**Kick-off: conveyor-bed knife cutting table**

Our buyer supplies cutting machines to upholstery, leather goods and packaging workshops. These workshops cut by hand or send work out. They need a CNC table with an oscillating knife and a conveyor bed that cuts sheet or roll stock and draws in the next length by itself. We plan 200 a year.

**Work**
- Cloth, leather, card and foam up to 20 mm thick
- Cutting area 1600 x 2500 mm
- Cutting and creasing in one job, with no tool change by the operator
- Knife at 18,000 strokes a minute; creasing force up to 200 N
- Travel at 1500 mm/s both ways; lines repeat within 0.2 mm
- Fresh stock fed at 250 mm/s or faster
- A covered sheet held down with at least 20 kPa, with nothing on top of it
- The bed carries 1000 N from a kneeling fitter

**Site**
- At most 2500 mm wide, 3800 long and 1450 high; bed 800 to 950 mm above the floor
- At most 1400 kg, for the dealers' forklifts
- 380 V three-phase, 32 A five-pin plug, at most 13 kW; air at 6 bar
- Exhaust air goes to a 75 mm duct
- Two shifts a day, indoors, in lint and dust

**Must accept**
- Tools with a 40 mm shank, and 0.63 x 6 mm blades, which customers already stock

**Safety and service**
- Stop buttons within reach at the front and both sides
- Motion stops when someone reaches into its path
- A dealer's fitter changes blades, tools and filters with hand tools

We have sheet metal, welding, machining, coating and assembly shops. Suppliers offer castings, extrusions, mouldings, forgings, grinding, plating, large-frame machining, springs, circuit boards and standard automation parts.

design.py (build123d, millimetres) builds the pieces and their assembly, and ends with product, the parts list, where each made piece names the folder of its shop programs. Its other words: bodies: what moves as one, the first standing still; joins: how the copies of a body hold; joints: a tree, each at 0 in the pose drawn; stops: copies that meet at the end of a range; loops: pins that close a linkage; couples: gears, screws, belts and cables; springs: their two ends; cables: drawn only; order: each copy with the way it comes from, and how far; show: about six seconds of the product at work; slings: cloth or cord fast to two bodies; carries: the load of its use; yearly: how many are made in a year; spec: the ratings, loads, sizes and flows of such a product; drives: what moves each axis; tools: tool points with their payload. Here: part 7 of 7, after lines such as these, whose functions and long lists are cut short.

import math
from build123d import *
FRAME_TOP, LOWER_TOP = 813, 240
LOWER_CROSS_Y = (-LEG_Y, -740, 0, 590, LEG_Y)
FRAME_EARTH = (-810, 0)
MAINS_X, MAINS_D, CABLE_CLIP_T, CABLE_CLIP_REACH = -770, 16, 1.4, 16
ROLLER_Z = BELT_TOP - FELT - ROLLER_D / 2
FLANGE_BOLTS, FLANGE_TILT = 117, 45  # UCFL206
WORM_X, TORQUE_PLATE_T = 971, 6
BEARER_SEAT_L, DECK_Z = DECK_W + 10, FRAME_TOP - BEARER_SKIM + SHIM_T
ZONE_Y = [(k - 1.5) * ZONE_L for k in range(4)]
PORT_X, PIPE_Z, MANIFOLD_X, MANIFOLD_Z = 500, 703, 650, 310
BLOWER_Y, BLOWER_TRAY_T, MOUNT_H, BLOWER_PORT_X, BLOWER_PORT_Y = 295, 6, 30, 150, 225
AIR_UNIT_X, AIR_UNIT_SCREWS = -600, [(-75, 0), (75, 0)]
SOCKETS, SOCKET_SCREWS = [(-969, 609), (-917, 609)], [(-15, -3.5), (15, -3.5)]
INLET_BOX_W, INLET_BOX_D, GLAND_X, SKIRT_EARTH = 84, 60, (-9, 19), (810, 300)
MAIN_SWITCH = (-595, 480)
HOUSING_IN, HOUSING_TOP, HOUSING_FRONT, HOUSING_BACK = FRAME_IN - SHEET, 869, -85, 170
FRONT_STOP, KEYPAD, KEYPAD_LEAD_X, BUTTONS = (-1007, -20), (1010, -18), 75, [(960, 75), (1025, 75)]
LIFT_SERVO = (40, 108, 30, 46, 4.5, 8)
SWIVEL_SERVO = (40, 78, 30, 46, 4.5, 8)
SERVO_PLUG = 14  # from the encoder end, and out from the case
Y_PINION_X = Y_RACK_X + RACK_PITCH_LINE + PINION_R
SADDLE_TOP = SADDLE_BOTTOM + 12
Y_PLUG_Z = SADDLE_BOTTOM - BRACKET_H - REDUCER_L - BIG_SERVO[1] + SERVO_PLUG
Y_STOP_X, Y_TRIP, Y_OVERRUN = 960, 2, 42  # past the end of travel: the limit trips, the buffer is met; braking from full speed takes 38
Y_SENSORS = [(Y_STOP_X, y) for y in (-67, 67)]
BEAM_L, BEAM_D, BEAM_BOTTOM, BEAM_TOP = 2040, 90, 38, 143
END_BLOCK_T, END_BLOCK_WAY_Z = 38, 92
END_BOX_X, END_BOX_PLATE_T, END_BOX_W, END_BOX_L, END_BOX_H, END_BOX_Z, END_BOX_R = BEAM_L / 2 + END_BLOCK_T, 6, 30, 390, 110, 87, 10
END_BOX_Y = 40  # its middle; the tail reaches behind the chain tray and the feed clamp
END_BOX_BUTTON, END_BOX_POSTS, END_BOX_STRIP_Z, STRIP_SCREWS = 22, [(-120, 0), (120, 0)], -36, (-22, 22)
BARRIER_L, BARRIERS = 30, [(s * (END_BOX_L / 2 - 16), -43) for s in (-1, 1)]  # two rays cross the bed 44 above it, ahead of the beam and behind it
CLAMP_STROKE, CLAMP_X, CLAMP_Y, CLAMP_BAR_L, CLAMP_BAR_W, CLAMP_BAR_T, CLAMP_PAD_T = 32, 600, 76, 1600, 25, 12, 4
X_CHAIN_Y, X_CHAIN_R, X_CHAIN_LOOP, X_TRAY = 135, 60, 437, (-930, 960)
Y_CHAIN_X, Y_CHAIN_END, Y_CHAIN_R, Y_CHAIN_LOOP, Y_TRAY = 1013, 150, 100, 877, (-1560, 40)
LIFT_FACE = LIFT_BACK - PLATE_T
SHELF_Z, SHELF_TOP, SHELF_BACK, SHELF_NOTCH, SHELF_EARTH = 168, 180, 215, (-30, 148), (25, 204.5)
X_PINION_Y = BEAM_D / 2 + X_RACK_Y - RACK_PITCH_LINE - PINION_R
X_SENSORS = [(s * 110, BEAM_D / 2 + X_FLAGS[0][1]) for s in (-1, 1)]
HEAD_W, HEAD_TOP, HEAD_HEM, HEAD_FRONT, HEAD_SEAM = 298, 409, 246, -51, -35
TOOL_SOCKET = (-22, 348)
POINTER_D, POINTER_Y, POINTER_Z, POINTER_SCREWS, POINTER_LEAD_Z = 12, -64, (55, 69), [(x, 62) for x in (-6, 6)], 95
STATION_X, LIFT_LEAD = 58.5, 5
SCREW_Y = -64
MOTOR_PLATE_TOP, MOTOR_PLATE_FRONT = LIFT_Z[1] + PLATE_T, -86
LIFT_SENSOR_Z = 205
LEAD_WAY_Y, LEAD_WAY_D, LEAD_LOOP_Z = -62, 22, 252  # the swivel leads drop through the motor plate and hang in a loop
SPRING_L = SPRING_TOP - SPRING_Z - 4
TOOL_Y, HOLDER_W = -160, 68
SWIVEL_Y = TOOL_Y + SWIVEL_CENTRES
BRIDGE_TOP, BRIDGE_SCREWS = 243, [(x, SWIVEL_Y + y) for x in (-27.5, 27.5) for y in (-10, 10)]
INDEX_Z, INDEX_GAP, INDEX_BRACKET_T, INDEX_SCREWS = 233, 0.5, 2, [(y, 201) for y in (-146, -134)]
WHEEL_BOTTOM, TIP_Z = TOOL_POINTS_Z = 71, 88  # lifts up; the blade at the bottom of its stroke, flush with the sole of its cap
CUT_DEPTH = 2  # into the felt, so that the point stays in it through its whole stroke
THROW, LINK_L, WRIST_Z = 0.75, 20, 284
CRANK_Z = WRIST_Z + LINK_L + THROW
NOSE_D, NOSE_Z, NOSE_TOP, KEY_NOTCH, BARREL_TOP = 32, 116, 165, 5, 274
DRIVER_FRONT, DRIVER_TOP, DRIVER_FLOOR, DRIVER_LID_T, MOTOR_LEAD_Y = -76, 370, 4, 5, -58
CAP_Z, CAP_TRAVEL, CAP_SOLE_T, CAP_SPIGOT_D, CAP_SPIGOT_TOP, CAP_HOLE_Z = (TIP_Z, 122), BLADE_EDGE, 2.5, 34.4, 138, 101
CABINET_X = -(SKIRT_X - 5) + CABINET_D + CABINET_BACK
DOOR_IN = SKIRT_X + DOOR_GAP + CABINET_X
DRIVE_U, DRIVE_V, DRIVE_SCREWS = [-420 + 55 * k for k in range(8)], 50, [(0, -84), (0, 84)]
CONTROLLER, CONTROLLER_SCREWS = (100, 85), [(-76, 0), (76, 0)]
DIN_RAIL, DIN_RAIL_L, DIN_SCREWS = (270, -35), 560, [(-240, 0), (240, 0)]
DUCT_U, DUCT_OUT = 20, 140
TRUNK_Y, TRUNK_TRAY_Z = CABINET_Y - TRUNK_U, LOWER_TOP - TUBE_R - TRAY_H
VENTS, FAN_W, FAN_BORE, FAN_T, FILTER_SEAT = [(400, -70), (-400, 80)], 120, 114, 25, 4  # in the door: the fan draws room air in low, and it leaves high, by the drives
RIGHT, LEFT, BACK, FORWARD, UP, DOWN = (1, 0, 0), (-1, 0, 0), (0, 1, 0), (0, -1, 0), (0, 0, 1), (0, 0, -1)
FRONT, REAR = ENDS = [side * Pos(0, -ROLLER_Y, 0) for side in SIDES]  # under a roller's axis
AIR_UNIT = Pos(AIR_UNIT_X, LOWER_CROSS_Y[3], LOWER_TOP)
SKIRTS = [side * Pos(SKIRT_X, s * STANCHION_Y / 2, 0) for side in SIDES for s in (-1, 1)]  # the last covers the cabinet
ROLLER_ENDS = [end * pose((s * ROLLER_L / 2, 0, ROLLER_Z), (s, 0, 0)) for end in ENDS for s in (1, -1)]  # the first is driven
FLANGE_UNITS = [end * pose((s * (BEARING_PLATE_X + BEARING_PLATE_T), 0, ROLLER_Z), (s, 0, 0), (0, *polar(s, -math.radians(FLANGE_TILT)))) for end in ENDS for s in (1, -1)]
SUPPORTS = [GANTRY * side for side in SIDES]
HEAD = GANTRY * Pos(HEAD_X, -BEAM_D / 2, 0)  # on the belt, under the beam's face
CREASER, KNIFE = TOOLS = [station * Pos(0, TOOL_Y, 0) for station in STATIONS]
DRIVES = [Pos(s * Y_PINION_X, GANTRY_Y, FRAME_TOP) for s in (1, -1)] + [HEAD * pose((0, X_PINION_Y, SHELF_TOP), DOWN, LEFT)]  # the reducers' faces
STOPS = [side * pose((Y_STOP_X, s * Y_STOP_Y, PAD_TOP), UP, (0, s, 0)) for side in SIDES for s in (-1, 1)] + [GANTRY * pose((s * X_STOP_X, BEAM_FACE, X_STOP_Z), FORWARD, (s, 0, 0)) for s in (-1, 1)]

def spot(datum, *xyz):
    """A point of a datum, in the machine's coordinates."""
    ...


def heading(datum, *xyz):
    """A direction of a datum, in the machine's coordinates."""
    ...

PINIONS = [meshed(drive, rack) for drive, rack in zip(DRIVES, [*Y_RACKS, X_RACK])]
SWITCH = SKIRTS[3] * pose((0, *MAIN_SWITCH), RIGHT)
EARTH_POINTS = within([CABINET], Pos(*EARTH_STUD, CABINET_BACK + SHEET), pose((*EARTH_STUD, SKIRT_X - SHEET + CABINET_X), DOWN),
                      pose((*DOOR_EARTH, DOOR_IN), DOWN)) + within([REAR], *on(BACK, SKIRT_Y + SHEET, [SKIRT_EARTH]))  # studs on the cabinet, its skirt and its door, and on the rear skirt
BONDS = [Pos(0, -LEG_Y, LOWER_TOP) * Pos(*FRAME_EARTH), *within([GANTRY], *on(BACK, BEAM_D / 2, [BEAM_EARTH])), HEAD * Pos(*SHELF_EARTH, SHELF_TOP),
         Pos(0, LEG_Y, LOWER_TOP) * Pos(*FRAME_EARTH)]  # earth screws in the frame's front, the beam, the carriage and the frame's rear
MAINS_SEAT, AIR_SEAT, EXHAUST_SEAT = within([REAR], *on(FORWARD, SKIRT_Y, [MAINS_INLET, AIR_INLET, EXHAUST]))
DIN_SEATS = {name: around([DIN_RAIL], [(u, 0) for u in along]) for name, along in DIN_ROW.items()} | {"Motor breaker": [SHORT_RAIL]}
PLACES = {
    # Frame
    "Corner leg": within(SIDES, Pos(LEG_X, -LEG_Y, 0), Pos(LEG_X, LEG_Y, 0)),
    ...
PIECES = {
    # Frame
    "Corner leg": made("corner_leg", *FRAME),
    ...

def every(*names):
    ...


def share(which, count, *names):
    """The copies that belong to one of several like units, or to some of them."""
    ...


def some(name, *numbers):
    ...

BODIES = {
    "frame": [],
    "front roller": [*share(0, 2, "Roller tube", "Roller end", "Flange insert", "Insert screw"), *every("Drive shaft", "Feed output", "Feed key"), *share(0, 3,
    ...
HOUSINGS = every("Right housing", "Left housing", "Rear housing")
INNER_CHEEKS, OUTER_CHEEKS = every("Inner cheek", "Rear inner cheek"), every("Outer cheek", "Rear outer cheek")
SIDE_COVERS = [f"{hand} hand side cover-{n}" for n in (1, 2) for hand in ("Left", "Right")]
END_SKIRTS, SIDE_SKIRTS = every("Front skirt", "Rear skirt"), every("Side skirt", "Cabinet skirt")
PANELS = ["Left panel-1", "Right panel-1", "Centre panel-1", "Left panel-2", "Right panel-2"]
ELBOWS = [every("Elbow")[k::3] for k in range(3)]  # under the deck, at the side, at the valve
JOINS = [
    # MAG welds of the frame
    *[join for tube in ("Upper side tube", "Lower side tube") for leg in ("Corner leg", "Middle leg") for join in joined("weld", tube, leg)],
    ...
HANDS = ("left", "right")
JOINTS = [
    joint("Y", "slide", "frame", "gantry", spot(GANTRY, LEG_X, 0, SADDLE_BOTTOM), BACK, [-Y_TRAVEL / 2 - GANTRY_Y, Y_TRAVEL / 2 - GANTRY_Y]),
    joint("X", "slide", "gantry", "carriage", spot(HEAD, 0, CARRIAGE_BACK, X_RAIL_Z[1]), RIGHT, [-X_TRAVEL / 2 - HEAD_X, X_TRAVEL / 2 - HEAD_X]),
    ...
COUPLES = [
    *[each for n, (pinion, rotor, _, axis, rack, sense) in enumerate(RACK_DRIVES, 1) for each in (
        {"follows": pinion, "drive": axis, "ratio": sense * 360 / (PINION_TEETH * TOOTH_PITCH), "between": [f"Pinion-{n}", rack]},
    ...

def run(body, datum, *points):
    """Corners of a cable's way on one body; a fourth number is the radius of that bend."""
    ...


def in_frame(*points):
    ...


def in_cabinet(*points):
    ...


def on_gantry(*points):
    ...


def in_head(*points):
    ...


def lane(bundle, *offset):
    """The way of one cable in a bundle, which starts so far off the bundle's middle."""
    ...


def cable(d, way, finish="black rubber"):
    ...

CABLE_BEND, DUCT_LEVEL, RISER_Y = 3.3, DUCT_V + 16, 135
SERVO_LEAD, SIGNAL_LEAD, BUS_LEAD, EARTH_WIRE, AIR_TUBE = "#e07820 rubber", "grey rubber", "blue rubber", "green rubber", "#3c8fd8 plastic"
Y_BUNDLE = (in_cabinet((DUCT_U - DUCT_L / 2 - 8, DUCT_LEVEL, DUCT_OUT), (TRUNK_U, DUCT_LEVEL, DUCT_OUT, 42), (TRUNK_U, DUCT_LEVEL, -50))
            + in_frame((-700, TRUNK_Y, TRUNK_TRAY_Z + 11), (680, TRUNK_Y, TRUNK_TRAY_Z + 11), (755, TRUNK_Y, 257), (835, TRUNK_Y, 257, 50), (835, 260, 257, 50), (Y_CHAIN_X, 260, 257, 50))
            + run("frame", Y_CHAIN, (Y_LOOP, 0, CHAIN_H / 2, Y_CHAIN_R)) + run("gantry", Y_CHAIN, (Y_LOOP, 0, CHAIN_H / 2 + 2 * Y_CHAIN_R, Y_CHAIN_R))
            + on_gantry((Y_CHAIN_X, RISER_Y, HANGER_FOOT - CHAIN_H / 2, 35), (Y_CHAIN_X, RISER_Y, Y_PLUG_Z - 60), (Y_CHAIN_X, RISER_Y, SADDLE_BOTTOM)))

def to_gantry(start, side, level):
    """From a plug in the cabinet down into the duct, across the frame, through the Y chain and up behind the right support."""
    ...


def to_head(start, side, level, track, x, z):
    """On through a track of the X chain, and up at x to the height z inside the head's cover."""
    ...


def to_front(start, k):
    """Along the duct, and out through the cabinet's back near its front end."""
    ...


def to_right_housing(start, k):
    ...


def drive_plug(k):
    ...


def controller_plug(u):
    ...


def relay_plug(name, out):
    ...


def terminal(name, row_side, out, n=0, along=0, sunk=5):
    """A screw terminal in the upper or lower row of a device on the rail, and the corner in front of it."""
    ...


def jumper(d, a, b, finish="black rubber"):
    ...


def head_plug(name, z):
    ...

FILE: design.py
def station_cables(k):
    s, n, slide = 2 * k - 1, k + 1, f"{HANDS[k]} slide"
    x, lift_z, chain_y = s * STATION_X, MOTOR_PLATE_TOP + LIFT_SERVO[1] - SERVO_PLUG, BEAM_D / 2 + X_CHAIN_Y
    across = [] if k else in_head((x, chain_y + 11, lift_z))
    return [
        cable(6, to_head(drive_plug(3 + k), 8 * k - 20, 4, 11 + 8 * k, STATION_X, lift_z) + across + in_head((x, SCREW_Y + 20 + SERVO_PLUG, lift_z)), SERVO_LEAD),
        cable(6, to_head(drive_plug(5 + k), 8 * k - 4, 4, 8 * k - 5, 42, 397) + in_head((s * 34, 110, 397), (s * 5, LEAD_WAY_Y, 397), (s * 5, LEAD_WAY_Y, LEAD_LOOP_Z), (s * 5, SWIVEL_Y, LEAD_LOOP_Z))
              + run(slide, HEAD, (s * 5, SWIVEL_Y, 400), (x, SWIVEL_Y, 400), (x, SWIVEL_Y, BRIDGE_TOP + SWIVEL_SERVO[1] + SERVO_PLUG)), SERVO_LEAD),
        cable(3, in_head((*X_SENSORS[k], SHELF_TOP + 1.5), (*X_SENSORS[k], 215)) + head_plug(f"X limit {n}", 215), SIGNAL_LEAD),
        cable(3, in_head((x, LIFT_FACE + 25.5, LIFT_SENSOR_Z), (x, 30, LIFT_SENSOR_Z), (x, 85, 221)) + head_plug(f"Lift home {n}", 221), SIGNAL_LEAD),
        cable(3, run(slide, HEAD, (s * 111.3, TOOL_Y, INDEX_Z), (s * 124, TOOL_Y, INDEX_Z), (s * 124, -112, INDEX_Z))
              + in_head((s * 124, -85, 175), (s * 124, -55, 227), (s * 124, 98, 227)) + head_plug(f"Index {n}", 227), SIGNAL_LEAD),
        cable(5, in_head((s * (HEAD_W / 2 - 9), *TOOL_SOCKET), (s * 98, *TOOL_SOCKET), *[(98, 131, TOOL_SOCKET[1])] * k) + head_plug(f"Tool {n}", TOOL_SOCKET[1]))]


def end_box_cables(s):
    way, strip, top = s * BLOCK_WAY_X, s * STRIP_X, STRIP_TOP
    button = s * (END_BOX_X + END_BOX_PLATE_T + END_BOX_W / 2)
    return [
        *[cable(3, on_gantry((button, END_BOX_Y + end * (END_BOX_L / 2 - 40), END_BOX_Z + z), (button, end * 80, END_BOX_Z + z), (button, end * y, top + 16 + max(z, 0)), (button, end * y, top)), SIGNAL_LEAD)
          for end in (-1, 1) for y, z in ((12, END_BOX_BUTTON), (15.5, -END_BOX_BUTTON))],
        *[cable(3, on_gantry((button, END_BOX_Y + y - 6 * end, END_BOX_Z + z), (button, 17 * end, END_BOX_Z + END_BOX_STRIP_Z)), SIGNAL_LEAD) for end, (y, z) in zip((-1, 1), BARRIERS)],
        *[cable(3, on_gantry((s * (Y_STOP_X + 2), y, SADDLE_TOP - 4.5), (s * (Y_STOP_X + 2), y, z), (s * (Y_STOP_X + 2), 118, z), (way + side, 118, z), (way + side, 118, END_BLOCK_WAY_Z - 7),
                             (way + side, 3 * side, END_BLOCK_WAY_Z - 7), (strip - 12 * s, 3 * side, END_BLOCK_WAY_Z - 7), (strip - 12 * s, 3 * side, top)), SIGNAL_LEAD)
          for (_, y), z, side in zip(Y_SENSORS, (8, 4), (-2, 2))]]


STRIP_X, STRIP_TOP, BLOCK_WAY_X, CYLINDER_PORT_Z = END_BOX_X + END_BOX_PLATE_T + 20, END_BOX_Z + END_BOX_STRIP_Z + 8, (BEAM_L + END_BLOCK_T) / 2, (67, 128)
POINTER_WAY = (in_head((0, POINTER_Y, POINTER_Z[0] + 28), (0, POINTER_Y, POINTER_LEAD_Z), (0, -19, POINTER_LEAD_Z), (-75, -19, POINTER_LEAD_Z), (-75, -19, 155), (-75, 10, 155), (-75, 10, 235))
               + head_plug("Pointer", 235))
EARTH_TERMINAL, FRAME_TERMINAL = (terminal("Earth terminals", -1, 75, along=along) for along in (-19.5, -6.5))
EARTH_LANE, BOND_HEAD = 24.5, 3.3
ISLAND_FRONT, ISLAND_PORT_Z = LOWER_CROSS_Y[3] - 35, LOWER_TOP + 20
FAN_SIDE, FAN_MIDDLE = VENTS[0][0] + FAN_W / 2, DOOR_IN - FAN_T / 2

# Supply rails
#   380 V, 3 phases, 32 A: CEE inlet in its back box, 4 x 6 mm2 through a gland and a clip to the main switch and the D32 breaker. Neutrals run in the same cables; their terminals are left out
#   Earth: 6 mm2 from the inlet to the earth terminals; a wire each to the cabinet, its skirt and door, the frame, the beam and the carriage; one from the frame to the rear skirt; a core in every motor cable.
#   Blower rail, 380 V 19 A: motor breaker set to 19 A, contactor 3, 4 x 4 mm2 to the blower. The coil hangs on relay 6, in series with the blower's thermal cut-out, which has its own 2 x 0.75 mm2.
#   Drive rail, 220 V phase to neutral, 8 A a phase: C16 branch breaker, contactors 1 and 2 in series, held by the safety relay, 2.5 mm2 looped through the eight drives.
#   24 V 20 A: power supply, on the branch breaker, to fused terminals. Safety relay 0.1 A, controller 0.5 A, relay board with valves and coils 1.5 A, fan 0.2 A, brakes 0.6 A, head 4.3 A.
# Motors: one hybrid cable each, with power, encoder pair and, on the lifts, the brake pair
#   Y right, Y left, X: 750 W drives 1 to 3, 15 A peak, 1.5 mm2, 8 across. Y left runs on through the beam, X through the X chain.
#   Lifts Z1, Z2 with their brakes: 100 W drives 4 and 5. Swivels C1, C2: 100 W drives 6 and 7. 3.6 A peak, 0.5 mm2, 6 across, through both chains.
#   Feed: 400 W drive 8, 8.4 A peak, 1 mm2, 8 across.
#   Knife: 24 V 5 A driver in the tool, on relay 7 and a contact of the safety relay; head multicore, 6.3 A fuse on the head board, tool socket, knife lead.
# Inputs
#   Five stop buttons, two channels in series, and two through-beam light barriers: safety relay, by the gantry multicore and the end box strips.
#   Four reset buttons in parallel, in series with the NC contacts of contactors 1 and 2: monitored start of the safety relay, by the same multicore and the contactors' coil leads.
#   Four Y limits: controller, by the gantry multicore. Two X limits, two lift homes, two swivel indexes: controller, by the head board and head multicore.
#   A Y limit stops the gantry at peak force; an X limit brings the head down to 250 a second for the end of its travel.
#   Keypad, start and pause buttons, two data sockets: controller.
# Outputs of the safety relay
#   At once: quick stop to the controller, so that the drives brake at peak force into their resistors (0.06 s from full speed); the knife; the dump valve, which vents the feed clamp.
#   After 0.3 s: contactors 1 and 2, safe torque off and the lift brakes. Without mains, the dynamic brakes short the X and Y motors, and the dump valve vents.
# Outputs of the relay board: 1 to 4 zone valves, 5 feed clamp (valve multicore), 6 blower, 7 knife, 8 pointer. The fan runs on the 24 V terminals.
CABLES = [
    # Mains and blower
    cable(MAINS_D, run("frame", MAINS_SEAT, (GLAND_X[0], 0, -28), (GLAND_X[0], 0, -115)) + in_frame(*[(MAINS_X, y, LOWER_TOP + CABLE_CLIP_T + MAINS_D / 2) for y in (1200, 100)])
          + in_cabinet((-568, -152, -72), (-568, -152, 110), (MAIN_SWITCH[0], 67.5, 110)) + run("frame", SWITCH, (0, 0, -70))),
    cable(12, run("frame", SWITCH, (0, -27, -36.5)) + in_cabinet((MAIN_SWITCH[0], -67, 205), *terminal("Breaker", -1, 205, sunk=0)[::-1])),
    cable(12, in_cabinet((225, -77, 50), (225, -138, 50), (-550, -138, 50), (-550, -138, -100)) + in_frame((-742, 355, 274), (-330, 355, 274), (-330, 355, 555), (-60, 355, 555))),

    cable(5, in_cabinet(*terminal("Contactor", -1, 90, 2, 13), (238, -135, 90), (-520, -135, 90), (-520, -135, -130)) + in_frame((-714, 330, 268), (-330, 330, 268), (-330, 330, 555), (-60, 330, 555)), SIGNAL_LEAD),
    # Inside the cabinet
    jumper(10, terminal("Breaker", 1, 105, along=6.5, sunk=0), terminal("Branch breaker", 1, 105, along=-6.5, sunk=0)),
    jumper(10, terminal("Breaker", 1, 190, along=19.5, sunk=0), terminal("Motor breaker", 1, 190, sunk=0)),
    jumper(10, terminal("Motor breaker", -1, 200, sunk=0), terminal("Contactor", 1, 200, 2, sunk=0)),
    jumper(3, terminal("Safety relay", 1, 130, sunk=0), [(CONTROLLER[0] + 57, CONTROLLER[1] + 45, 52), (CONTROLLER[0] + 57, CONTROLLER[1] + 45, 130)], "yellow rubber"),
    jumper(7, terminal("Branch breaker", -1, 126, along=6.5, sunk=0), terminal("Contactor", 1, 126, sunk=0)), jumper(7, terminal("Contactor", -1, 105, sunk=0), terminal("Contactor", -1, 105, 1, sunk=0)),
    jumper(5, terminal("Branch breaker", -1, 188, along=-6.5), terminal("Power supply", 1, 188, along=-6.5)),
    jumper(6, terminal("Safety relay", -1, 150, sunk=0), terminal("Terminals", -1, 150, along=-45.5), "red rubber"),
    *[jumper(3, terminal("Terminals", 1, w, along=along), [(u - 8, DRIVE_V + 30, 172), (u - 8, DRIVE_V + 30, w)], "red rubber") for u, along, w in zip(DRIVE_U[3:5], (-19.5, -45.5), (216, 211))],
    jumper(7, terminal("Contactor", 1, 200, 1, sunk=0), [(DRIVE_U[7] - 8, DRIVE_V - 22, 172), (DRIVE_U[7] - 8, DRIVE_V - 22, 200)]),
    *[jumper(d, [(a - 4, DRIVE_V + v, 172), (a - 4, DRIVE_V + v, 197)], [(b - 12, DRIVE_V + v, 172), (b - 12, DRIVE_V + v, 197)], finish)
      for a, b in zip(DRIVE_U, DRIVE_U[1:]) for d, v, finish in ((7, -10, "black rubber"), (5, 20, BUS_LEAD))],
    jumper(5, [(CONTROLLER[0] - 50, CONTROLLER[1] + 45, 52), (CONTROLLER[0] - 50, CONTROLLER[1] + 45, 195)], [(DRIVE_U[7] - 5, DRIVE_V + 20, 172), (DRIVE_U[7] - 5, DRIVE_V + 20, 195)], BUS_LEAD),
    jumper(6, [(CONTROLLER[0] + 50, CONTROLLER[1] + 45, 52), (CONTROLLER[0] + 50, CONTROLLER[1] + 45, 80)], relay_plug("Controller", 80), SIGNAL_LEAD),
    jumper(4, [(CONTROLLER[0], CONTROLLER[1] + 45, 52), (CONTROLLER[0], CONTROLLER[1] + 45, 160)], terminal("Terminals", 1, 160, along=-6.5), "red rubber"),
    jumper(6, [(CONTROLLER[0] + 50, CONTROLLER[1] - 45, 52), (CONTROLLER[0] + 50, CONTROLLER[1] - 45, 180)], terminal("Terminals", 1, 180, along=6.5), SIGNAL_LEAD),
    jumper(5, relay_plug("Loads", 70), terminal("Terminals", 1, 70, along=19.5), "red rubber"),
    jumper(6, terminal("Power supply", -1, 140, along=19.5), terminal("Terminals", -1, 140, along=-32.5), "red rubber"),
    jumper(4, relay_plug("Supply", 136), terminal("Terminals", 1, 136, along=-32.5), "red rubber"), jumper(4, relay_plug("Loads", 168), terminal("Contactor", 1, 168, 2, 13), SIGNAL_LEAD),
    *[jumper(3, terminal("Safety relay", -1, 120 + 4 * n, along=6.5 - 13 * n), terminal("Contactor", -1, 120 + 4 * n, n, 13), SIGNAL_LEAD) for n in (0, 1)],
    *[jumper(1.5, terminal("Terminals", 1, FAN_MIDDLE, along=along), [(FAN_SIDE, v, FAN_MIDDLE), (FAN_SIDE + along - 20, v, FAN_MIDDLE)], finish)
      for along, v, finish in ((45.5, -44, "red rubber"), (32.5, -41, "black rubber"))],
    # Protective earth
    cable(5, run("frame", MAINS_SEAT, (GLAND_X[1], 0, -28), (GLAND_X[1], 0, -110)) + in_frame((-790, 1200, LOWER_TOP + 3), (-790, 100, LOWER_TOP + 3))
          + in_cabinet((-556, -159, -52), (-556, -159, 75), *[(u, -159, w) for u, _, w in EARTH_TERMINAL[1:]], *EARTH_TERMINAL[::-1]), EARTH_WIRE),
    *[cable(4, in_cabinet(*terminal("Earth terminals", row_side, out, along=along)) + run("frame", stud, (0, 0, 70), (0, 0, 20)), EARTH_WIRE)
      for stud, (row_side, out, along) in zip(EARTH_POINTS, ((1, 58, 19.5), (-1, 170, 19.5), (-1, 173.5, 6.5)))],
    cable(4, run("frame", EARTH_POINTS[3], (0, 0, 20)) + run("frame", BONDS[3], (0, 0, SKIRT_EARTH[1] - LOWER_TOP), (0, 0, BOND_HEAD)), EARTH_WIRE),
    cable(4, in_cabinet(*FRAME_TERMINAL, *[(FRAME_TERMINAL[0][0], -150, w) for w in (75, CABINET_X - FRAME_EARTH[0])]) + run("frame", BONDS[0], (0, 0, 22.5), (0, 0, BOND_HEAD)), EARTH_WIRE),
    cable(3, to_gantry(terminal("Earth terminals", 1, DUCT_OUT + EARTH_LANE, along=-19.5), EARTH_LANE, 4) + run("gantry", BONDS[1], (0, 0, 40), (0, 0, BOND_HEAD)), EARTH_WIRE),
    cable(3, to_head(terminal("Earth terminals", 1, DUCT_OUT + EARTH_LANE, along=-6.5), EARTH_LANE, -4.5, EARTH_LANE, SHELF_EARTH[0], SHELF_TOP + BOND_HEAD), EARTH_WIRE),
    # Front of the table: feed servo, buttons, keypad, stop button, data sockets
    cable(8, to_right_housing(drive_plug(7), 0) + run("frame", FRONT, (WORM_X + 36, 185, 680), (WORM_X + 36, 185, ROLLER_Z - 70 - SERVO_PLUG)), SERVO_LEAD),
    *[cable(4, to_right_housing(controller_plug(8 * k), k) + run("frame", FRONT, (1040 + 6 * k, 220, 720), (1040 + 6 * k, 220, 800 + 6 * k), (x + 22, y + 8, 826), (x, y, 826), (x, y, HOUSING_TOP - 28)), SIGNAL_LEAD)
      for k, (x, y) in enumerate(BUTTONS, 1)],
    cable(5, to_right_housing(controller_plug(24), 3) + run("frame", FRONT, (KEYPAD[0] + KEYPAD_LEAD_X, 120, 700), (KEYPAD[0] + KEYPAD_LEAD_X, KEYPAD[1], 780),
                                                            (KEYPAD[0] + KEYPAD_LEAD_X, KEYPAD[1], HOUSING_TOP - 8)), SIGNAL_LEAD),
    cable(5, to_front(terminal("Safety relay", 1, DUCT_OUT + 7, along=6.5), 4) + in_frame((CABINET_X + 74, -1410, 275), (FRONT_STOP[0], -1410, 275), (FRONT_STOP[0], -1410, 740))
          + run("frame", FRONT, (*FRONT_STOP, 740), (*FRONT_STOP, HOUSING_TOP - 40)), "yellow rubber"),
    *[cable(5, to_front(controller_plug(8 * k), k) + in_frame((CABINET_X + 110 - 9 * k, 9 * k - 1446, 275), (-945 - 8 * k, 9 * k - 1446, 275), (-945 - 8 * k, 9 * k - 1446, 480 + 10 * k))
            + run("frame", FRONT, (-945 - 8 * k, 62, 480 + 10 * k), (x, 62, z - 35), (x, 62, z - 11)), BUS_LEAD) for k, (x, z) in enumerate(SOCKETS[::-1], 5)],
    # Air: supply, valve multicore, dump valve, four zone valves, and both ends of the clamp cylinders
    cable(8, run("frame", AIR_SEAT, (0, 0, 0), (0, 0, -200)) + run("frame", AIR_UNIT, (-42, 200, 90), (-42, 18, 90)), AIR_TUBE),
    cable(6, in_cabinet(*relay_plug("Valves", 150), (375, -135, 150), (-532, -135, 150), (-532, -135, -120)) + run("frame", AIR_UNIT, (-122, -400, 37), (20, -120, 52), (20, -33, 52)), SIGNAL_LEAD),
    cable(4, in_cabinet((DIN_RAIL[0], -84, 64), (DIN_RAIL[0], -135, 64), (-510, -135, 64), (-510, -135, -140)) + run("frame", AIR_UNIT, (-42, -120, 62), (-42, -48, 62)), "yellow rubber"),
    *[cable(4, in_frame((AIR_UNIT_X + 4 + 16 * k, ISLAND_FRONT, ISLAND_PORT_Z), (AIR_UNIT_X + 4 + 16 * k, TRUNK_Y + 6 * k - 9, LOWER_TOP + 2), (-450, TRUNK_Y + 6 * k - 9, TRUNK_TRAY_Z + 21),
                        (640, TRUNK_Y + 6 * k - 9, TRUNK_TRAY_Z + 21), (x, TRUNK_Y + 6 * k - 9, 262), (x, y - 45, 250), (x, y - 45, 400), (766, y - 45, 400)), AIR_TUBE)
      for k, (x, y) in enumerate(zip((722, 728, 728, 722), ZONE_Y))],
    *[each for k, z in enumerate(CYLINDER_PORT_Z) for side in [12 + 8 * k] for each in (
        cable(6, in_frame((AIR_UNIT_X - 16 + 8 * k, ISLAND_FRONT, ISLAND_PORT_Z), (AIR_UNIT_X - 16 + 8 * k, TRUNK_Y + side, LOWER_TOP + 2), (-480, TRUNK_Y + side, TRUNK_TRAY_Z + 15))
              + lane(Y_BUNDLE, -side, 0, 4)[4:] + on_gantry((Y_CHAIN_X + side, 160, 120 + 8 * k), (900, CLAMP_Y, 120 + 8 * k), (750, CLAMP_Y, z), (CLAMP_X + 32, CLAMP_Y, z)), AIR_TUBE),
        cable(4, on_gantry((CLAMP_X + 27, CLAMP_Y - 5, z), (CLAMP_X + 27, 52, z), (27 - CLAMP_X, 52, z), (27 - CLAMP_X, CLAMP_Y - 5, z)), AIR_TUBE))],
    # Gantry: Y servos, multicore, the link between the end boxes, buttons, barriers and limits
    cable(8, to_gantry(drive_plug(0), 0, -4.5)[:-1] + on_gantry((Y_PINION_X, RISER_Y - 4.5, Y_PLUG_Z), (Y_PINION_X, 40 + SERVO_PLUG, Y_PLUG_Z)), SERVO_LEAD),
    cable(8, to_gantry(drive_plug(1), 9, -4.5) + on_gantry(*[(s * (BLOCK_WAY_X - 5), y, END_BLOCK_WAY_Z + 2) for s, y in ((1, 105), (1, 5), (-1, 5), (-1, 125))],
                                                           (-Y_PINION_X, 125, Y_PLUG_Z), (-Y_PINION_X, 40 + SERVO_PLUG, Y_PLUG_Z))),
    cable(7, to_gantry(terminal("Safety relay", 1, DUCT_OUT + 18, along=-6.5, sunk=0), 18, -4.5)
          + on_gantry((BLOCK_WAY_X + 4, 105, END_BLOCK_WAY_Z + 2), (BLOCK_WAY_X + 4, 10, END_BLOCK_WAY_Z + 2), (STRIP_X, -5, END_BLOCK_WAY_Z - 2), (STRIP_X, -5, STRIP_TOP)), SIGNAL_LEAD),
    cable(6, on_gantry(*[(s * STRIP_X, y, z) for s, y, z in ((1, 5, STRIP_TOP), (1, -8, 104), (-1, -8, 104), (-1, 5, STRIP_TOP))]), SIGNAL_LEAD),
    *end_box_cables(1), *end_box_cables(-1),
    # Head: X servo, multicore, both stations, pointer, knife lead and knife motor
    cable(8, to_head(drive_plug(2), -9, -4.5, -13, 42, 361) + in_head((0, 110, 361), (0, X_PINION_Y + 40 + SERVO_PLUG, 361)), SERVO_LEAD),
    cable(8, to_head(terminal("Terminals", -1, DUCT_OUT - 18, along=6.5, sunk=0), -18, -4.5, -22, 36, 255) + head_plug("Trunk", 255), SIGNAL_LEAD),
    *station_cables(0), *station_cables(1),
    *[cable(1.5, lane(POINTER_WAY, side, 0, 0), finish) for side, finish in ((-0.8, "red rubber"), (0.8, "black rubber"))],
    cable(6, run("right slide", KNIFE, (0, -46, TOOL_SOCKET[1]), (0, -116, TOOL_SOCKET[1]), (170, -116, TOOL_SOCKET[1], 110))
          + in_head((STATION_X + 170, *TOOL_SOCKET, 45), (HEAD_W / 2 + 30, *TOOL_SOCKET))),
    cable(3, run("right slide", KNIFE, (0, -46, 339), (0, MOTOR_LEAD_Y, 339), (0, MOTOR_LEAD_Y, CRANK_Z + 15))),
]

# ---------------------------------------------------------------- Order of assembly


def put(copies, way=None, travel=60, **more):
    copies = ([copies] if copies[0] == "@" or copies[-1].isdigit() else every(copies)) if isinstance(copies, str) else copies
    return {"put": copies, **({"from": way, "travel": travel} if way else {}), **more}


def fit(copies, travel=40, way=UP, **more):
    """Steps that bring each copy in along an axis of its own: z, for screws and nuts."""
    steps = {}
    for copy in put(copies)["put"]:
        name, _, n = copy.rpartition("-")
        steps.setdefault(tuple(heading(PLACES[name][int(n) - 1], *way)), []).append(copy)
    return [put(names, direction, travel, **more) for direction, names in steps.items()]


def angled(copies, travel, *then):
    """Like fit, for copies that come to their axis from the side."""
    return [put(step["put"], path=[[travel * c for c in step["from"]], *then]) for step in fit(copies)]


def unit(name, steps, way=None, travel=100, **more):
    """Builds a group on the bench, and puts it in."""
    return [{"group": name, "steps": steps}, put("@" + name, way, travel, **more)]


def deck_box(k):  # bonded skin down on a surface plate
    of = lambda *names: share(k, 4, *names)
    return unit(f"deck box {k + 1}", [put(of("Deck skin")), put(of("Deck cross bar", "Deck rib"), DOWN), put(of("Deck side bar"), DOWN), put(of("Deck floor"), DOWN), put(of("Deck flange"), DOWN)], UP, 200)


def roller(k):
    ends, shafts = share(k, 2, "Roller end"), every("Drive shaft", "Stub shaft")[2 * k:2 * k + 2]
    return unit(f"roller {k + 1}", [put(f"Roller tube-{k + 1}"), *fit(ends), *fit(shafts, 80)], heading(ENDS[k], *FORWARD), 200)


def rack_drive(k, carrier):
    of, out = lambda *names: share(k, 3, *names), heading(DRIVES[k])
    back = [-c for c in out]
    return [put(carrier), put(of("Reducer case", "Reducer output", "Reducer input"), back), *fit(of("Reducer screw")), put(of("Axis servo", "Axis rotor"), back), *fit(of("Axis servo screw"), 140),
            put(of("Pinion key"), path=[[4 * c for c in heading(PINIONS[k], *RIGHT)], [50 * c for c in out]]), put(of("Pinion"), out), put(of("Pinion washer"), out), *fit(of("Pinion screw"))]


def support(k):
    of = lambda *names: share(k, 2, *names)
    return [*unit(f"support {k + 1}", [put(of("Beam seat")), put(of("Upright"), DOWN), *fit(of("Upright head screw", "Beam dowel"))], DOWN), *fit(of("Beam screw"), 70),
            put(of("Saddle"), DOWN), *fit(of("Upright foot screw")), put(of("Y sensor"), DOWN), *fit(of("Y sensor nut"))]


def end_box(k):
    of, out = lambda *names: share(k, 2, *names), heading(SUPPORTS[k], *RIGHT)
    stops = (2 * k + 2, 2 * k + 3)
    return [*unit(f"end box {k + 1}", [put(of("End box plate")), *[put(band, out) for band in of("End box band")],
                                      *[step for n in stops for step in fit([f"Stop button-{n}", f"Stop mushroom-{n}"], 60)], *fit(of("Reset button"), 60),
                                      *angled(some("Stop button nut", *stops) + of("Reset button nut"), 45, [50 * c for c in out]), *fit(of("Light barrier")), *fit(of("Light barrier nut")),
                                      put(of("Lid post", "Terminal strip"), out), *fit(of("Strip screw"))], out),
            *fit(of("End box screw"), 100), put(of("End box lid"), out), *fit(of("End box lid screw"))]


def bearing(name, n, way):
    return put([f"{name} outer ring-{n}", f"{name} inner ring-{n}"], way)


def station(k):
    of, n, outward = lambda *names: share(k, 2, *names), k + 1, (2 * k - 1, 0, 0)
    return [
        put(of("Lift rail"), FORWARD), *fit(of("Lift rail screw")), put(of("Lift block"), UP, 160),
        *unit(f"slide {n}", [put(of("Lift slide")), put(of("Ball screw", "Ball nut"), UP, 180), *fit(of("Ball nut screw"), 100)], FORWARD), *fit(of("Slide screw"), 70),
        *unit(f"thrust block {n}", [put(of("Thrust block")), bearing("Thrust bearing", 2 * n - 1, UP), bearing("Thrust bearing", 2 * n, UP), put(of("Thrust cap"), UP), *fit(of("Thrust cap screw"))], UP),
        *fit(of("Thrust block screw")), put(of("Screw lock nut"), UP), put(of("Coupling"), UP),
        *unit(f"screw foot {n}", [put(of("Screw foot")), bearing("Foot bearing", n, UP)], DOWN), *fit(of("Screw foot screw")), *fit(of("Lift sensor")), *fit(of("Lift sensor nut")),
        *unit(f"holder {n}", [
            put(of("Tool holder")), bearing("Swivel bearing", 2 * n - 1, DOWN), bearing("Swivel bearing", 2 * n, UP), put(of("Swivel belt"), UP),
            *unit(f"sleeve {n}", [put(of("Sleeve")), put(of("Sleeve pulley"), DOWN, 100)], UP), put(of("Sleeve nut"), DOWN),
            *unit(f"swivel drive {n}", [put(of("Motor bridge")), put(of("Swivel servo", "Swivel rotor"), UP), *fit(of("Swivel servo screw"), 110), put(of("Motor pulley"), DOWN), *fit(of("Pulley screw"))], UP),
            *fit(of("Bridge screw"), 140), put(of("Stay rod"), UP, 140), *fit(f"Spring anchor-{n}"), put(of("Belt guard"), FORWARD), *fit(of("Guard screw")),
            *unit(f"index {n}", [put(f"{HANDS[k].title()} index bracket"), *fit(of("Index sensor")), *fit(of("Index sensor nut"))], outward), *fit(of("Index bracket screw"))], FORWARD),
        *fit(of("Holder screw"), 130)]


KNIFE_STEPS = [
    put("Knife barrel"), put("Rod bush", UP), put("Tool pin-2", BACK), put("Ring nut-2", UP),
    *unit("neck", [put("Neck collar"), bearing("Neck bearing", 1, DOWN), bearing("Neck bearing", 2, UP)], UP), put("Neck nut", UP),
    *unit("rod", [put("Blade rod"), put("Rod pin", RIGHT), put("Nose bush", DOWN)], DOWN, 200), *fit("Nose bush screw"),
    put("Crosshead", UP), *[put(copy, UP) for copy in every("Disc spring")], *fit("Swivel screw"),
    *unit("link", [put("Link"), put("Wrist bush", FORWARD), bearing("Crank bearing", 1, FORWARD)], UP), put("Wrist pin", BACK),
    put("Blade collar", DOWN), put("Blade", DOWN), *fit("Blade screw"), put("Presser spring", DOWN, 100), put("Presser cap", DOWN), *fit("Cap pin"),
    put("Crank case", UP, 80), *fit(every("Case screw", "Oil plug")), put("Stay fork", LEFT), *fit("Stay fork screw"),
    # A tube through the empty outboard seat backs the crank bearing's inner ring while the eccentric is pressed in; its hub then stands on the anvil for the outboard bearing
    put("Eccentric", FORWARD), bearing("Outboard bearing", 1, BACK), put("Bearing plug", BACK),
    *unit("knife motor", [put("Motor flange"), put(every("Knife motor", "Knife rotor"), FORWARD), *fit("Knife motor screw")], FORWARD), *fit("Motor flange screw", 80), *fit("Eccentric screw"),
    put("Driver box", UP), *fit("Driver box screw", 70), put(every("Knife driver", "Lead bush"), UP), *fit("Knife gland"), put("Driver lid", UP), *fit("Driver lid screw")]

CREASER_STEPS = [
    put("Creaser body"), put("Tool pin-1", BACK),
    *unit("fork", [put("Creaser fork"), *unit("wheel", [put("Creasing wheel"), put("Wheel bush", RIGHT)], DOWN), put("Wheel axle", RIGHT), put("Draw bar", UP)], DOWN, 200),
    put("Creaser knob", UP), *fit("Fork set screw")]


def earth_point(n):
    return [step for copy in (f"Earth stud-{n}", f"Earth nut-{2 * n - 1}", f"Earth washer-{n}", f"Earth nut-{2 * n}") for step in fit(copy, 260)]


CABINET_STEPS = [
    put("Cabinet"), put("Cabinet end-1", BACK), put("Cabinet end-2", FORWARD), *fit("Backplate stud", 260), *fit("Backplate spacer", 260), *earth_point(1), *fit("Cabinet grommet"), *fit("Entry foam"),
    *unit("backplate", [put("Backplate"), put(every("Axis drive", "Tool drive", "Feed drive", "Controller", "Mounting rail", "Short mounting rail", "Relay board post"), LEFT), *fit(every("Drive screw", "Mounting rail screw"), 190),
                        put("Relay board", LEFT), *fit("Relay board screw"), *[put(copy, FORWARD, 600) for copy in every(*DIN_SEATS)]], LEFT, 300),
    *fit("Backplate nut", 260), put("Wiring duct", LEFT, 200), *fit("Duct screw"), put("Duct nut", path=[[0, 0, 65], [-150, 0, 0]])]


def panels(numbers, out):
    """Panels go on their skirt on the bench, where the nuts lie open."""
    of = lambda which, name: share(which, len(PANELS), name)
    return [*[step for k in numbers for step in unit(f"panel {k + 1}", [put(PANELS[k]), *fit(of(k, "Panel stud")), *fit(of(k, "Panel spacer"))], out, 300)],
            *fit(of(numbers, "Panel washer"), 250), *fit(of(numbers, "Panel nut"), 250)]


def housing(k, fittings=()):
    outward = heading(ROLLER_ENDS[k])
    return unit(f"housing {k + 1}", [put(HOUSINGS[k]), put(OUTER_CHEEKS[k], outward), put(INNER_CHEEKS[k], [-c for c in outward]), *fittings], heading(ENDS[k // 2], *FORWARD), 300)


# Every screw on the gantry, the head, the tools and the blower goes in with medium threadlocker
ORDER = [
    # The frame is welded in a jig and stress-relieved; its pads and bearers are then milled and drilled in one set-up, and it is painted
    put("Lower cross tube-3"), put("Middle leg-1", RIGHT), put("Middle leg-2", LEFT), *fit(every("Lower side tube", "Upper side tube"), 100, RIGHT), *fit("Corner leg", 100, RIGHT),
    put(some("Lower cross tube", 1, 2, 4, 5), UP, 700), put("Deck bearer", UP, 100), put("Rail pad", UP), put("Mirrored rail pad", UP), put(every("Foot plate", "Blower tray", "Trunk tray"), DOWN, 150),
    *fit(every("Bearing plate", "Tension plate"), 60, FORWARD), *fit("Jack lug", 60, RIGHT), *fit("Skirt post"), *fit("Outrigger", 60, RIGHT), put("Y chain tray", RIGHT, 150), *fit("Stanchion", 60, RIGHT),
    put("Foot stud", DOWN, 80), put("Foot nut", DOWN, 80), put("Foot", DOWN), *fit("Tube plug"),
    # Blower, deck and pipes
    put("Blower mount", UP, 700), *fit(share(0, 2, "Blower screw")), put("Blower", UP, 700), *fit(share(1, 2, "Blower screw"), 700),
    put(every("Filter", "Silencer"), BACK, 1100), put("Filter pipe", BACK, 800), *unit("exhaust", [put("Exhaust hose"), put("Hose clip-1", FORWARD), put("Hose clip-2", BACK)], BACK, 800),
    put(every("Air unit", "Cable clip"), UP, 700), *fit(every("Air unit screw", "Cable clip screw"), 700),
    put("Deck shim", UP), *[step for k in range(4) for step in deck_box(k)], *fit("Deck screw", 80),
    put(ELBOWS[0], path=[[0, 0, -100], [700, 0, 0]]), put("Cross pipe", RIGHT, 600), put(ELBOWS[1], RIGHT, 250),
    put("Drop pipe", path=[[0, 0, -33], [250, 0, 0]]), put(ELBOWS[2], path=[[0, 0, -33], [-90, 0, 0], [0, 0, -250]]), put("Zone valve", path=[[-60, 0, 0], [0, 0, -350]]),
    *unit("manifold", [put("Relief valve"), *[put(copy, BACK) for pair in zip(every("Tee"), every("Manifold pipe", "Tail pipe")) for copy in pair]], path=[[-60, 0, 0], [0, 3050, 0]]),
    put("Pipe cradle", path=[[0, -70, 0], [0, 0, -220]]), put("Pipe clamp", path=[[0, 0, 60], [0, -100, 0], [550, 0, 0]]), *fit("Pipe clamp screw", 130), put("Suction hose", BACK, 450),
    # Y axis and gantry; each rail and rack is pushed against its milled shoulder as it is screwed down
    put(every("Y rail", "Y rack"), UP), *fit(every("Y rail screw", "Y rack screw"), 70), put(some("Y block", 2, 3), path=[[0, -1285, 0], [0, 0, 100]]), put(some("Y block", 1, 4), path=[[0, -1145, 0], [0, 0, 100]]),
    *unit("gantry", [put("Beam"), put("X rail", FORWARD), *fit("X rail screw"), put("X block", RIGHT, 1100), put("X rack", UP), *fit("X rack screw"), *support(0), *support(1),
                     *unit("chain tray", [put("X chain tray"), put("Tray bracket", DOWN)], BACK), *fit("Tray bracket screw", 150),
                     *[put([f"Clamp cylinder-{n}", f"Clamp rod-{n}"], UP, 130) for n in (1, 2)], *fit("Cylinder screw"), put("Clamp bar", DOWN), *fit("Clamp bar screw"), put("Clamp pad", DOWN)], UP),
    *fit("Saddle screw", 200), *[step for n, stop in enumerate(STOPS, 1) for step in unit(f"stop {n}", [put(f"End stop-{n}"), *fit(f"Buffer-{n}")], heading(stop), 60)],
    *fit("Stop screw"), *fit("Limit flag"), *fit("Flag screw"),
    *[step for k in (0, 1) for step in unit(f"y drive {k + 1}", rack_drive(k, f"Drive bracket-{k + 1}"), heading(SUPPORTS[k], *RIGHT), 150)],
    *[step for name in ("Drive bracket washer", "Drive bracket screw") for k, x in enumerate((150, -150)) for step in angled(share(k, 2, name), 60, [x, 0, 0])],
    *fit("Support cover", 120, RIGHT), *fit("Support cover screw"), put("Side plate", FORWARD, 3200), *fit("Side plate screw", 250),
    put("Chain hanger", RIGHT, 120), *fit("Hanger screw"), put("Y chain", in_place="threaded"), *fit("Y chain screw"), *fit(share(0, 2, "Chain nut"), 100),
    # Head
    *unit("carriage", [put("Carriage shelf"), *unit("x drive", rack_drive(2, "X drive plate"), UP), put("X sensor", DOWN), *fit("X sensor nut"), put("Head post", UP, 220), *fit("Head post screw"),
                       put("Pinion guard", DOWN), *fit("Drive plate washer", 220), *fit("Pinion guard screw", 220),
                       put("Head board post", UP), put("Head board", UP, 240), *fit("Head board screw"), put("Carriage plate", FORWARD), *fit("Shelf screw")], path=[[0, -6, 0], [0, 0, 200]]),
    *fit(every("Carriage screw", "Lift plate dowel")), put("X chain", in_place="threaded"), *fit("X chain screw"), *angled(share(1, 2, "Chain nut"), 10, [0, 150, 0]), *fit("Bond washer"), *fit("Earth screw"),
    *unit("lift unit", [put("Lift plate"), put("Pointer clamp", FORWARD), *fit("Pointer screw"), put("Pointer", DOWN), *fit("Pointer set screw", 120), *station(0), *station(1),
                        *unit("motor plate", [put("Motor plate"), put("Spring mast", UP), *fit("Mast screw"), *fit(some("Spring anchor", 3, 4))], UP),
                        *fit("Motor plate screw"), *[put([f"Lift servo-{n}", f"Lift rotor-{n}"], UP, 80) for n in (1, 2)], *fit("Lift servo screw", 130),
                        put("Lift spring", FORWARD, 120)], FORWARD),
    *fit("Lift plate screw", 170),
    *unit("hood", [put("Head lid"), put("Head cover", DOWN), put("Lift cover", FORWARD), *fit("Tool socket"), *fit("Tool socket nut")], UP, 260),
    *fit(every("Head cover screw", "Lid thumb screw", "Tool plug", "Socket cap")),
    # Conveyor
    *[step for n in (1, 2) for step in unit(f"jack {n}", [put(f"Jack screw-{n}"), put(f"Jack nut-{n}", FORWARD, 90)], BACK, 250)],
    *[step for k, way in enumerate((FORWARD, BACK, FORWARD)) for step in unit(f"snub {k + 1}", [put(share(k, 3, "Snub axle", "Snub shell")), *fit(share(k, 3, "Snub shim"))], way, 250)],
    *fit("Snub screw", 120), *roller(0), *roller(1),
    *[step for n in range(1, 5) for step in fit([f"Flange unit-{n}", f"Flange insert-{n}"], 150, turn={"at": spot(FLANGE_UNITS[n - 1]), "axis": heading(ENDS[n > 2], *RIGHT), "angle": FLANGE_TILT - 90})],
    *fit("Insert screw"), *fit("Flange washer"), *fit("Flange bolt", 60),
    *[step for name in ("Flange nut washer", "Flange nut") for step in angled(some(name, 1, 4, 5, 8), 15, [0, 0, -800]) + angled(some(name, 2, 3, 6, 7), 15, [0, 0, 100])],
    put("Felt belt", in_place="threaded"), put("Feed key", BACK, 20),  # the belt is drawn round the rollers open, and spliced on the table
    *unit("feed drive", [put(every("Feed gearbox", "Feed output")), put("Torque plate", LEFT), *fit("Gearbox screw")], RIGHT, 150), *fit("Torque plate screw", 120),
    # Cabinet and covers
    *unit("cabinet", CABINET_STEPS, LEFT, 300), *angled("Cabinet bolt", 76, [-250, 0, 0]),
    *unit("front skirt", [put("Front skirt"), put("Tray-1", BACK, 200), put(share(0, 2, "Tray cheek"), BACK, 200), put(every("Socket plate", "Blank plate"), FORWARD), *panels((0, 1, 2), FORWARD),
                          put("Data socket", BACK, 200), *fit("Socket screw")], FORWARD, 350),
    *unit("rear skirt", [put("Rear skirt"), put("Tray-2", FORWARD, 200), put(share(1, 2, "Tray cheek"), FORWARD, 200), *earth_point(4), *fit(share(5, 6, "Door nut")), *panels((3, 4), BACK),
                         *fit(every("Mains inlet", "Air inlet", "Exhaust outlet"), 70), put("Inlet box", FORWARD), *fit(every("Inlet screw", "Outlet screw"), 70),
                         *fit(every("Mains gland", "Earth gland", "Air inlet nut", "Outlet nut"))], BACK, 350),
    *[step for k in range(3) for step in unit(f"side skirt {k + 1}", [put(SIDE_SKIRTS[k]), *fit(share(k, 6, "Door nut"))], heading(SKIRTS[k], *RIGHT))],
    *unit("cabinet skirt", [put("Cabinet skirt"), *earth_point(2), *fit(share((3, 4), 6, "Door nut")), *fit("Main switch", 70), *fit("Main switch nut", 70), put("Switch block", RIGHT),
                            put("Cabinet seal", RIGHT, 100), put("Door seal", LEFT)], LEFT),
    *fit("Seam screw"), *[put(f"Corner spacer-{n}", path=[[0, 80 * y, 0], [60 * x, 0, 0]]) for n, (x, y) in enumerate(((1, 1), (1, -1), (-1, -1), (-1, 1)), 1)], *fit("Corner screw"),
    *unit("cabinet door", [put("Cabinet door"), *earth_point(3), *fit(every("Fan", "Fan filter")), *fit(every("Fan screw", "Vent screw"), 60), *fit("Fan nut")], LEFT),
    *fit("Side door", 60, RIGHT), put("Filter hatch", BACK), *fit(every("Door screw", "Side cover spacer", "Upper cover spacer")),
    *[step for k, cover in enumerate(SIDE_COVERS, 1) for step in unit(f"side cover {k}", [put(cover), put(f"Side cover cap-{k}", UP, 250)], UP, 450)], *fit("Side cover screw"),
    *housing(0), put(every("Keypad", "Push button"), UP), *angled("Push button nut-1", 29, [60, 0, 0], [0, 130, 0], [0, 0, 100]), *angled("Push button nut-2", 29, [0, 130, 0], [0, 0, 100]),
    *housing(1, [put(["Stop button-1", "Stop mushroom-1"], UP), *fit("Stop button nut-1", 50)]), *housing(2), *housing(3),
    *[step for k, y in enumerate((-400, 400)) for step in angled(share(k, 2, "Housing screw"), 40, [0, y, 0])],
    put("End block-1", RIGHT), put("End block-2", LEFT), *end_box(0), *end_box(1), put("Beam spacer", UP), put("Cable hood", UP, 180), *fit("Hood screw"),
    # Tools
    *unit("creaser", CREASER_STEPS, UP, 350), put("Ring nut-1", UP, 180), *unit("knife", KNIFE_STEPS, UP, 350),
]

product = {
    "name": "CNC oscillating knife cutting table 1600 x 2500 with conveyor bed",
    "yearly": 200,
    "pieces": PIECES,
    "bodies": BODIES,
    "joins": JOINS,
    "joints": JOINTS,
    "couples": COUPLES,
    "loops": [{"between": ["link", "crosshead"], "at": spot(KNIFE, 0, y, WRIST_Z), "axis": BACK} for y in (-2, 2)],  # one wrist pin, given at both ends of the link's eye
    "stops": [{"joint": "presser", "at": end, "between": ["Cap pin-1", "Knife barrel-1"]} for end in (0, CAP_TRAVEL)],
    "springs": [
        *[{"copy": f"Lift spring-{k + 1}", "from": [f"{hand} slide", spot(PLACES["Lift spring"][k])], "to": ["carriage", spot(PLACES["Lift spring"][k], 0, 0, SPRING_L)]} for k, hand in enumerate(HANDS)],
        {"copy": "Presser spring-1", "from": ["presser cap", spot(KNIFE, 0, 0, CAP_Z[1])], "to": ["right sleeve", spot(KNIFE, 0, 0, NOSE_TOP)]}],
    "slings": [["Y chain-1", "frame", "gantry"], ["X chain-1", "gantry", "carriage"]],
    # Rack axes: 2.4 N m x 5 x 0.95 on a 23.87 radius, twice on Y. Lifts: 0.32 N m on a 5 lead at 0.9. Swivels: 0.32 N m x 3 x 0.95. Feed: 1.27 N m x 60 x 0.55.
    "drives": [
        {"joint": "Y", "by": ["Axis servo-1", "Axis rotor-1"], "rated": 950, "peak": 2850, "speed": 1500},  # the sum of axis servos 1 and 2, which run in step
        {"joint": "X", "by": ["Axis servo-3", "Axis rotor-3"], "rated": 475, "peak": 1425, "speed": 1500},
        *[{"joint": f"Z{n}", "by": [f"Lift servo-{n}", f"Lift rotor-{n}"], "rated": 360, "peak": 1080, "speed": 250, "brake": True} for n in (1, 2)],
        *[{"joint": f"C{n}", "by": [f"Swivel servo-{n}", f"Swivel rotor-{n}"], "rated": 0.9, "peak": 2.7, "speed": 6000} for n in (1, 2)],
        {"joint": "oscillation", "by": ["Knife motor-1", "Knife rotor-1"], "rated": 0.05, "peak": 0.06, "speed": 108000},
        {"joint": "feed", "by": ["Feed gearbox-1", "Feed output-1"], "rated": 40, "peak": 80, "speed": 300},
        {"joint": "clamp", "by": ["Clamp cylinder-2", "Clamp rod-2"], "rated": 490, "peak": 580, "speed": 100}],  # the sum of both cylinders, on one valve
    "tools": [{"on": "Blade-1", "at": spot(KNIFE, 0, 0, TIP_Z), "payload_kg": 1.3}, {"on": "Creaser fork-1", "at": spot(CREASER, 0, 0, WHEEL_BOTTOM), "payload_kg": 20}],
    "cables": CABLES,
    "order": ORDER,
    "show": [
        {"move": {"clamp": CLAMP_STROKE}, "seconds": 0.4},
        {"move": {"Y": -300, "feed": 255}, "seconds": 1},
        {"move": {"clamp": 0, "X": -200, "C1": 90}, "seconds": 0.5},
        {"move": {"Z1": -WHEEL_BOTTOM}, "seconds": 0.3},
        {"move": {"X": 650, "creasing wheel": 3750}, "seconds": 0.8},
        {"move": {"Z1": 0, "Z2": -TIP_Z, "C2": 180, "oscillation": 720}, "seconds": 0.4},
        {"move": {"Z2": -TIP_Z - CUT_DEPTH, "presser": CUT_DEPTH, "oscillation": 1080}, "seconds": 0.1},
        {"move": {"Y": 1000, "oscillation": 4680}, "seconds": 1.1},
        {"move": {"C2": 270, "oscillation": 5400}, "seconds": 0.2},
        {"move": {"X": -200, "oscillation": 8280}, "seconds": 0.8},
        {"move": {"C2": 360, "oscillation": 9000}, "seconds": 0.2},
        {"move": {"Y": -300, "oscillation": 12600}, "seconds": 1.1},
        {"move": {"Z2": -TIP_Z, "presser": 0}, "seconds": 0.1},
        {"move": {"Z2": 0}, "seconds": 0.4},
        {"move": {"X": 0, "Y": 0, "C1": 0}, "seconds": 0.5}],
    "carries": [{"on": ["Deck skin-2"], "newtons": 1000}],
    "spec": {"size": [2237, 3432, 1289], "grams": 1100000, "volts": 380, "watts": 13000,
             "flows": [{"of": "air", "bar": 0.32, "in": [PORT_X, ZONE_Y[-1], DECK_Z - 10], "out": [BLOWER_PORT_X, BLOWER_Y + BLOWER_PORT_Y, MANIFOLD_Z], "bore": 18}]},
}
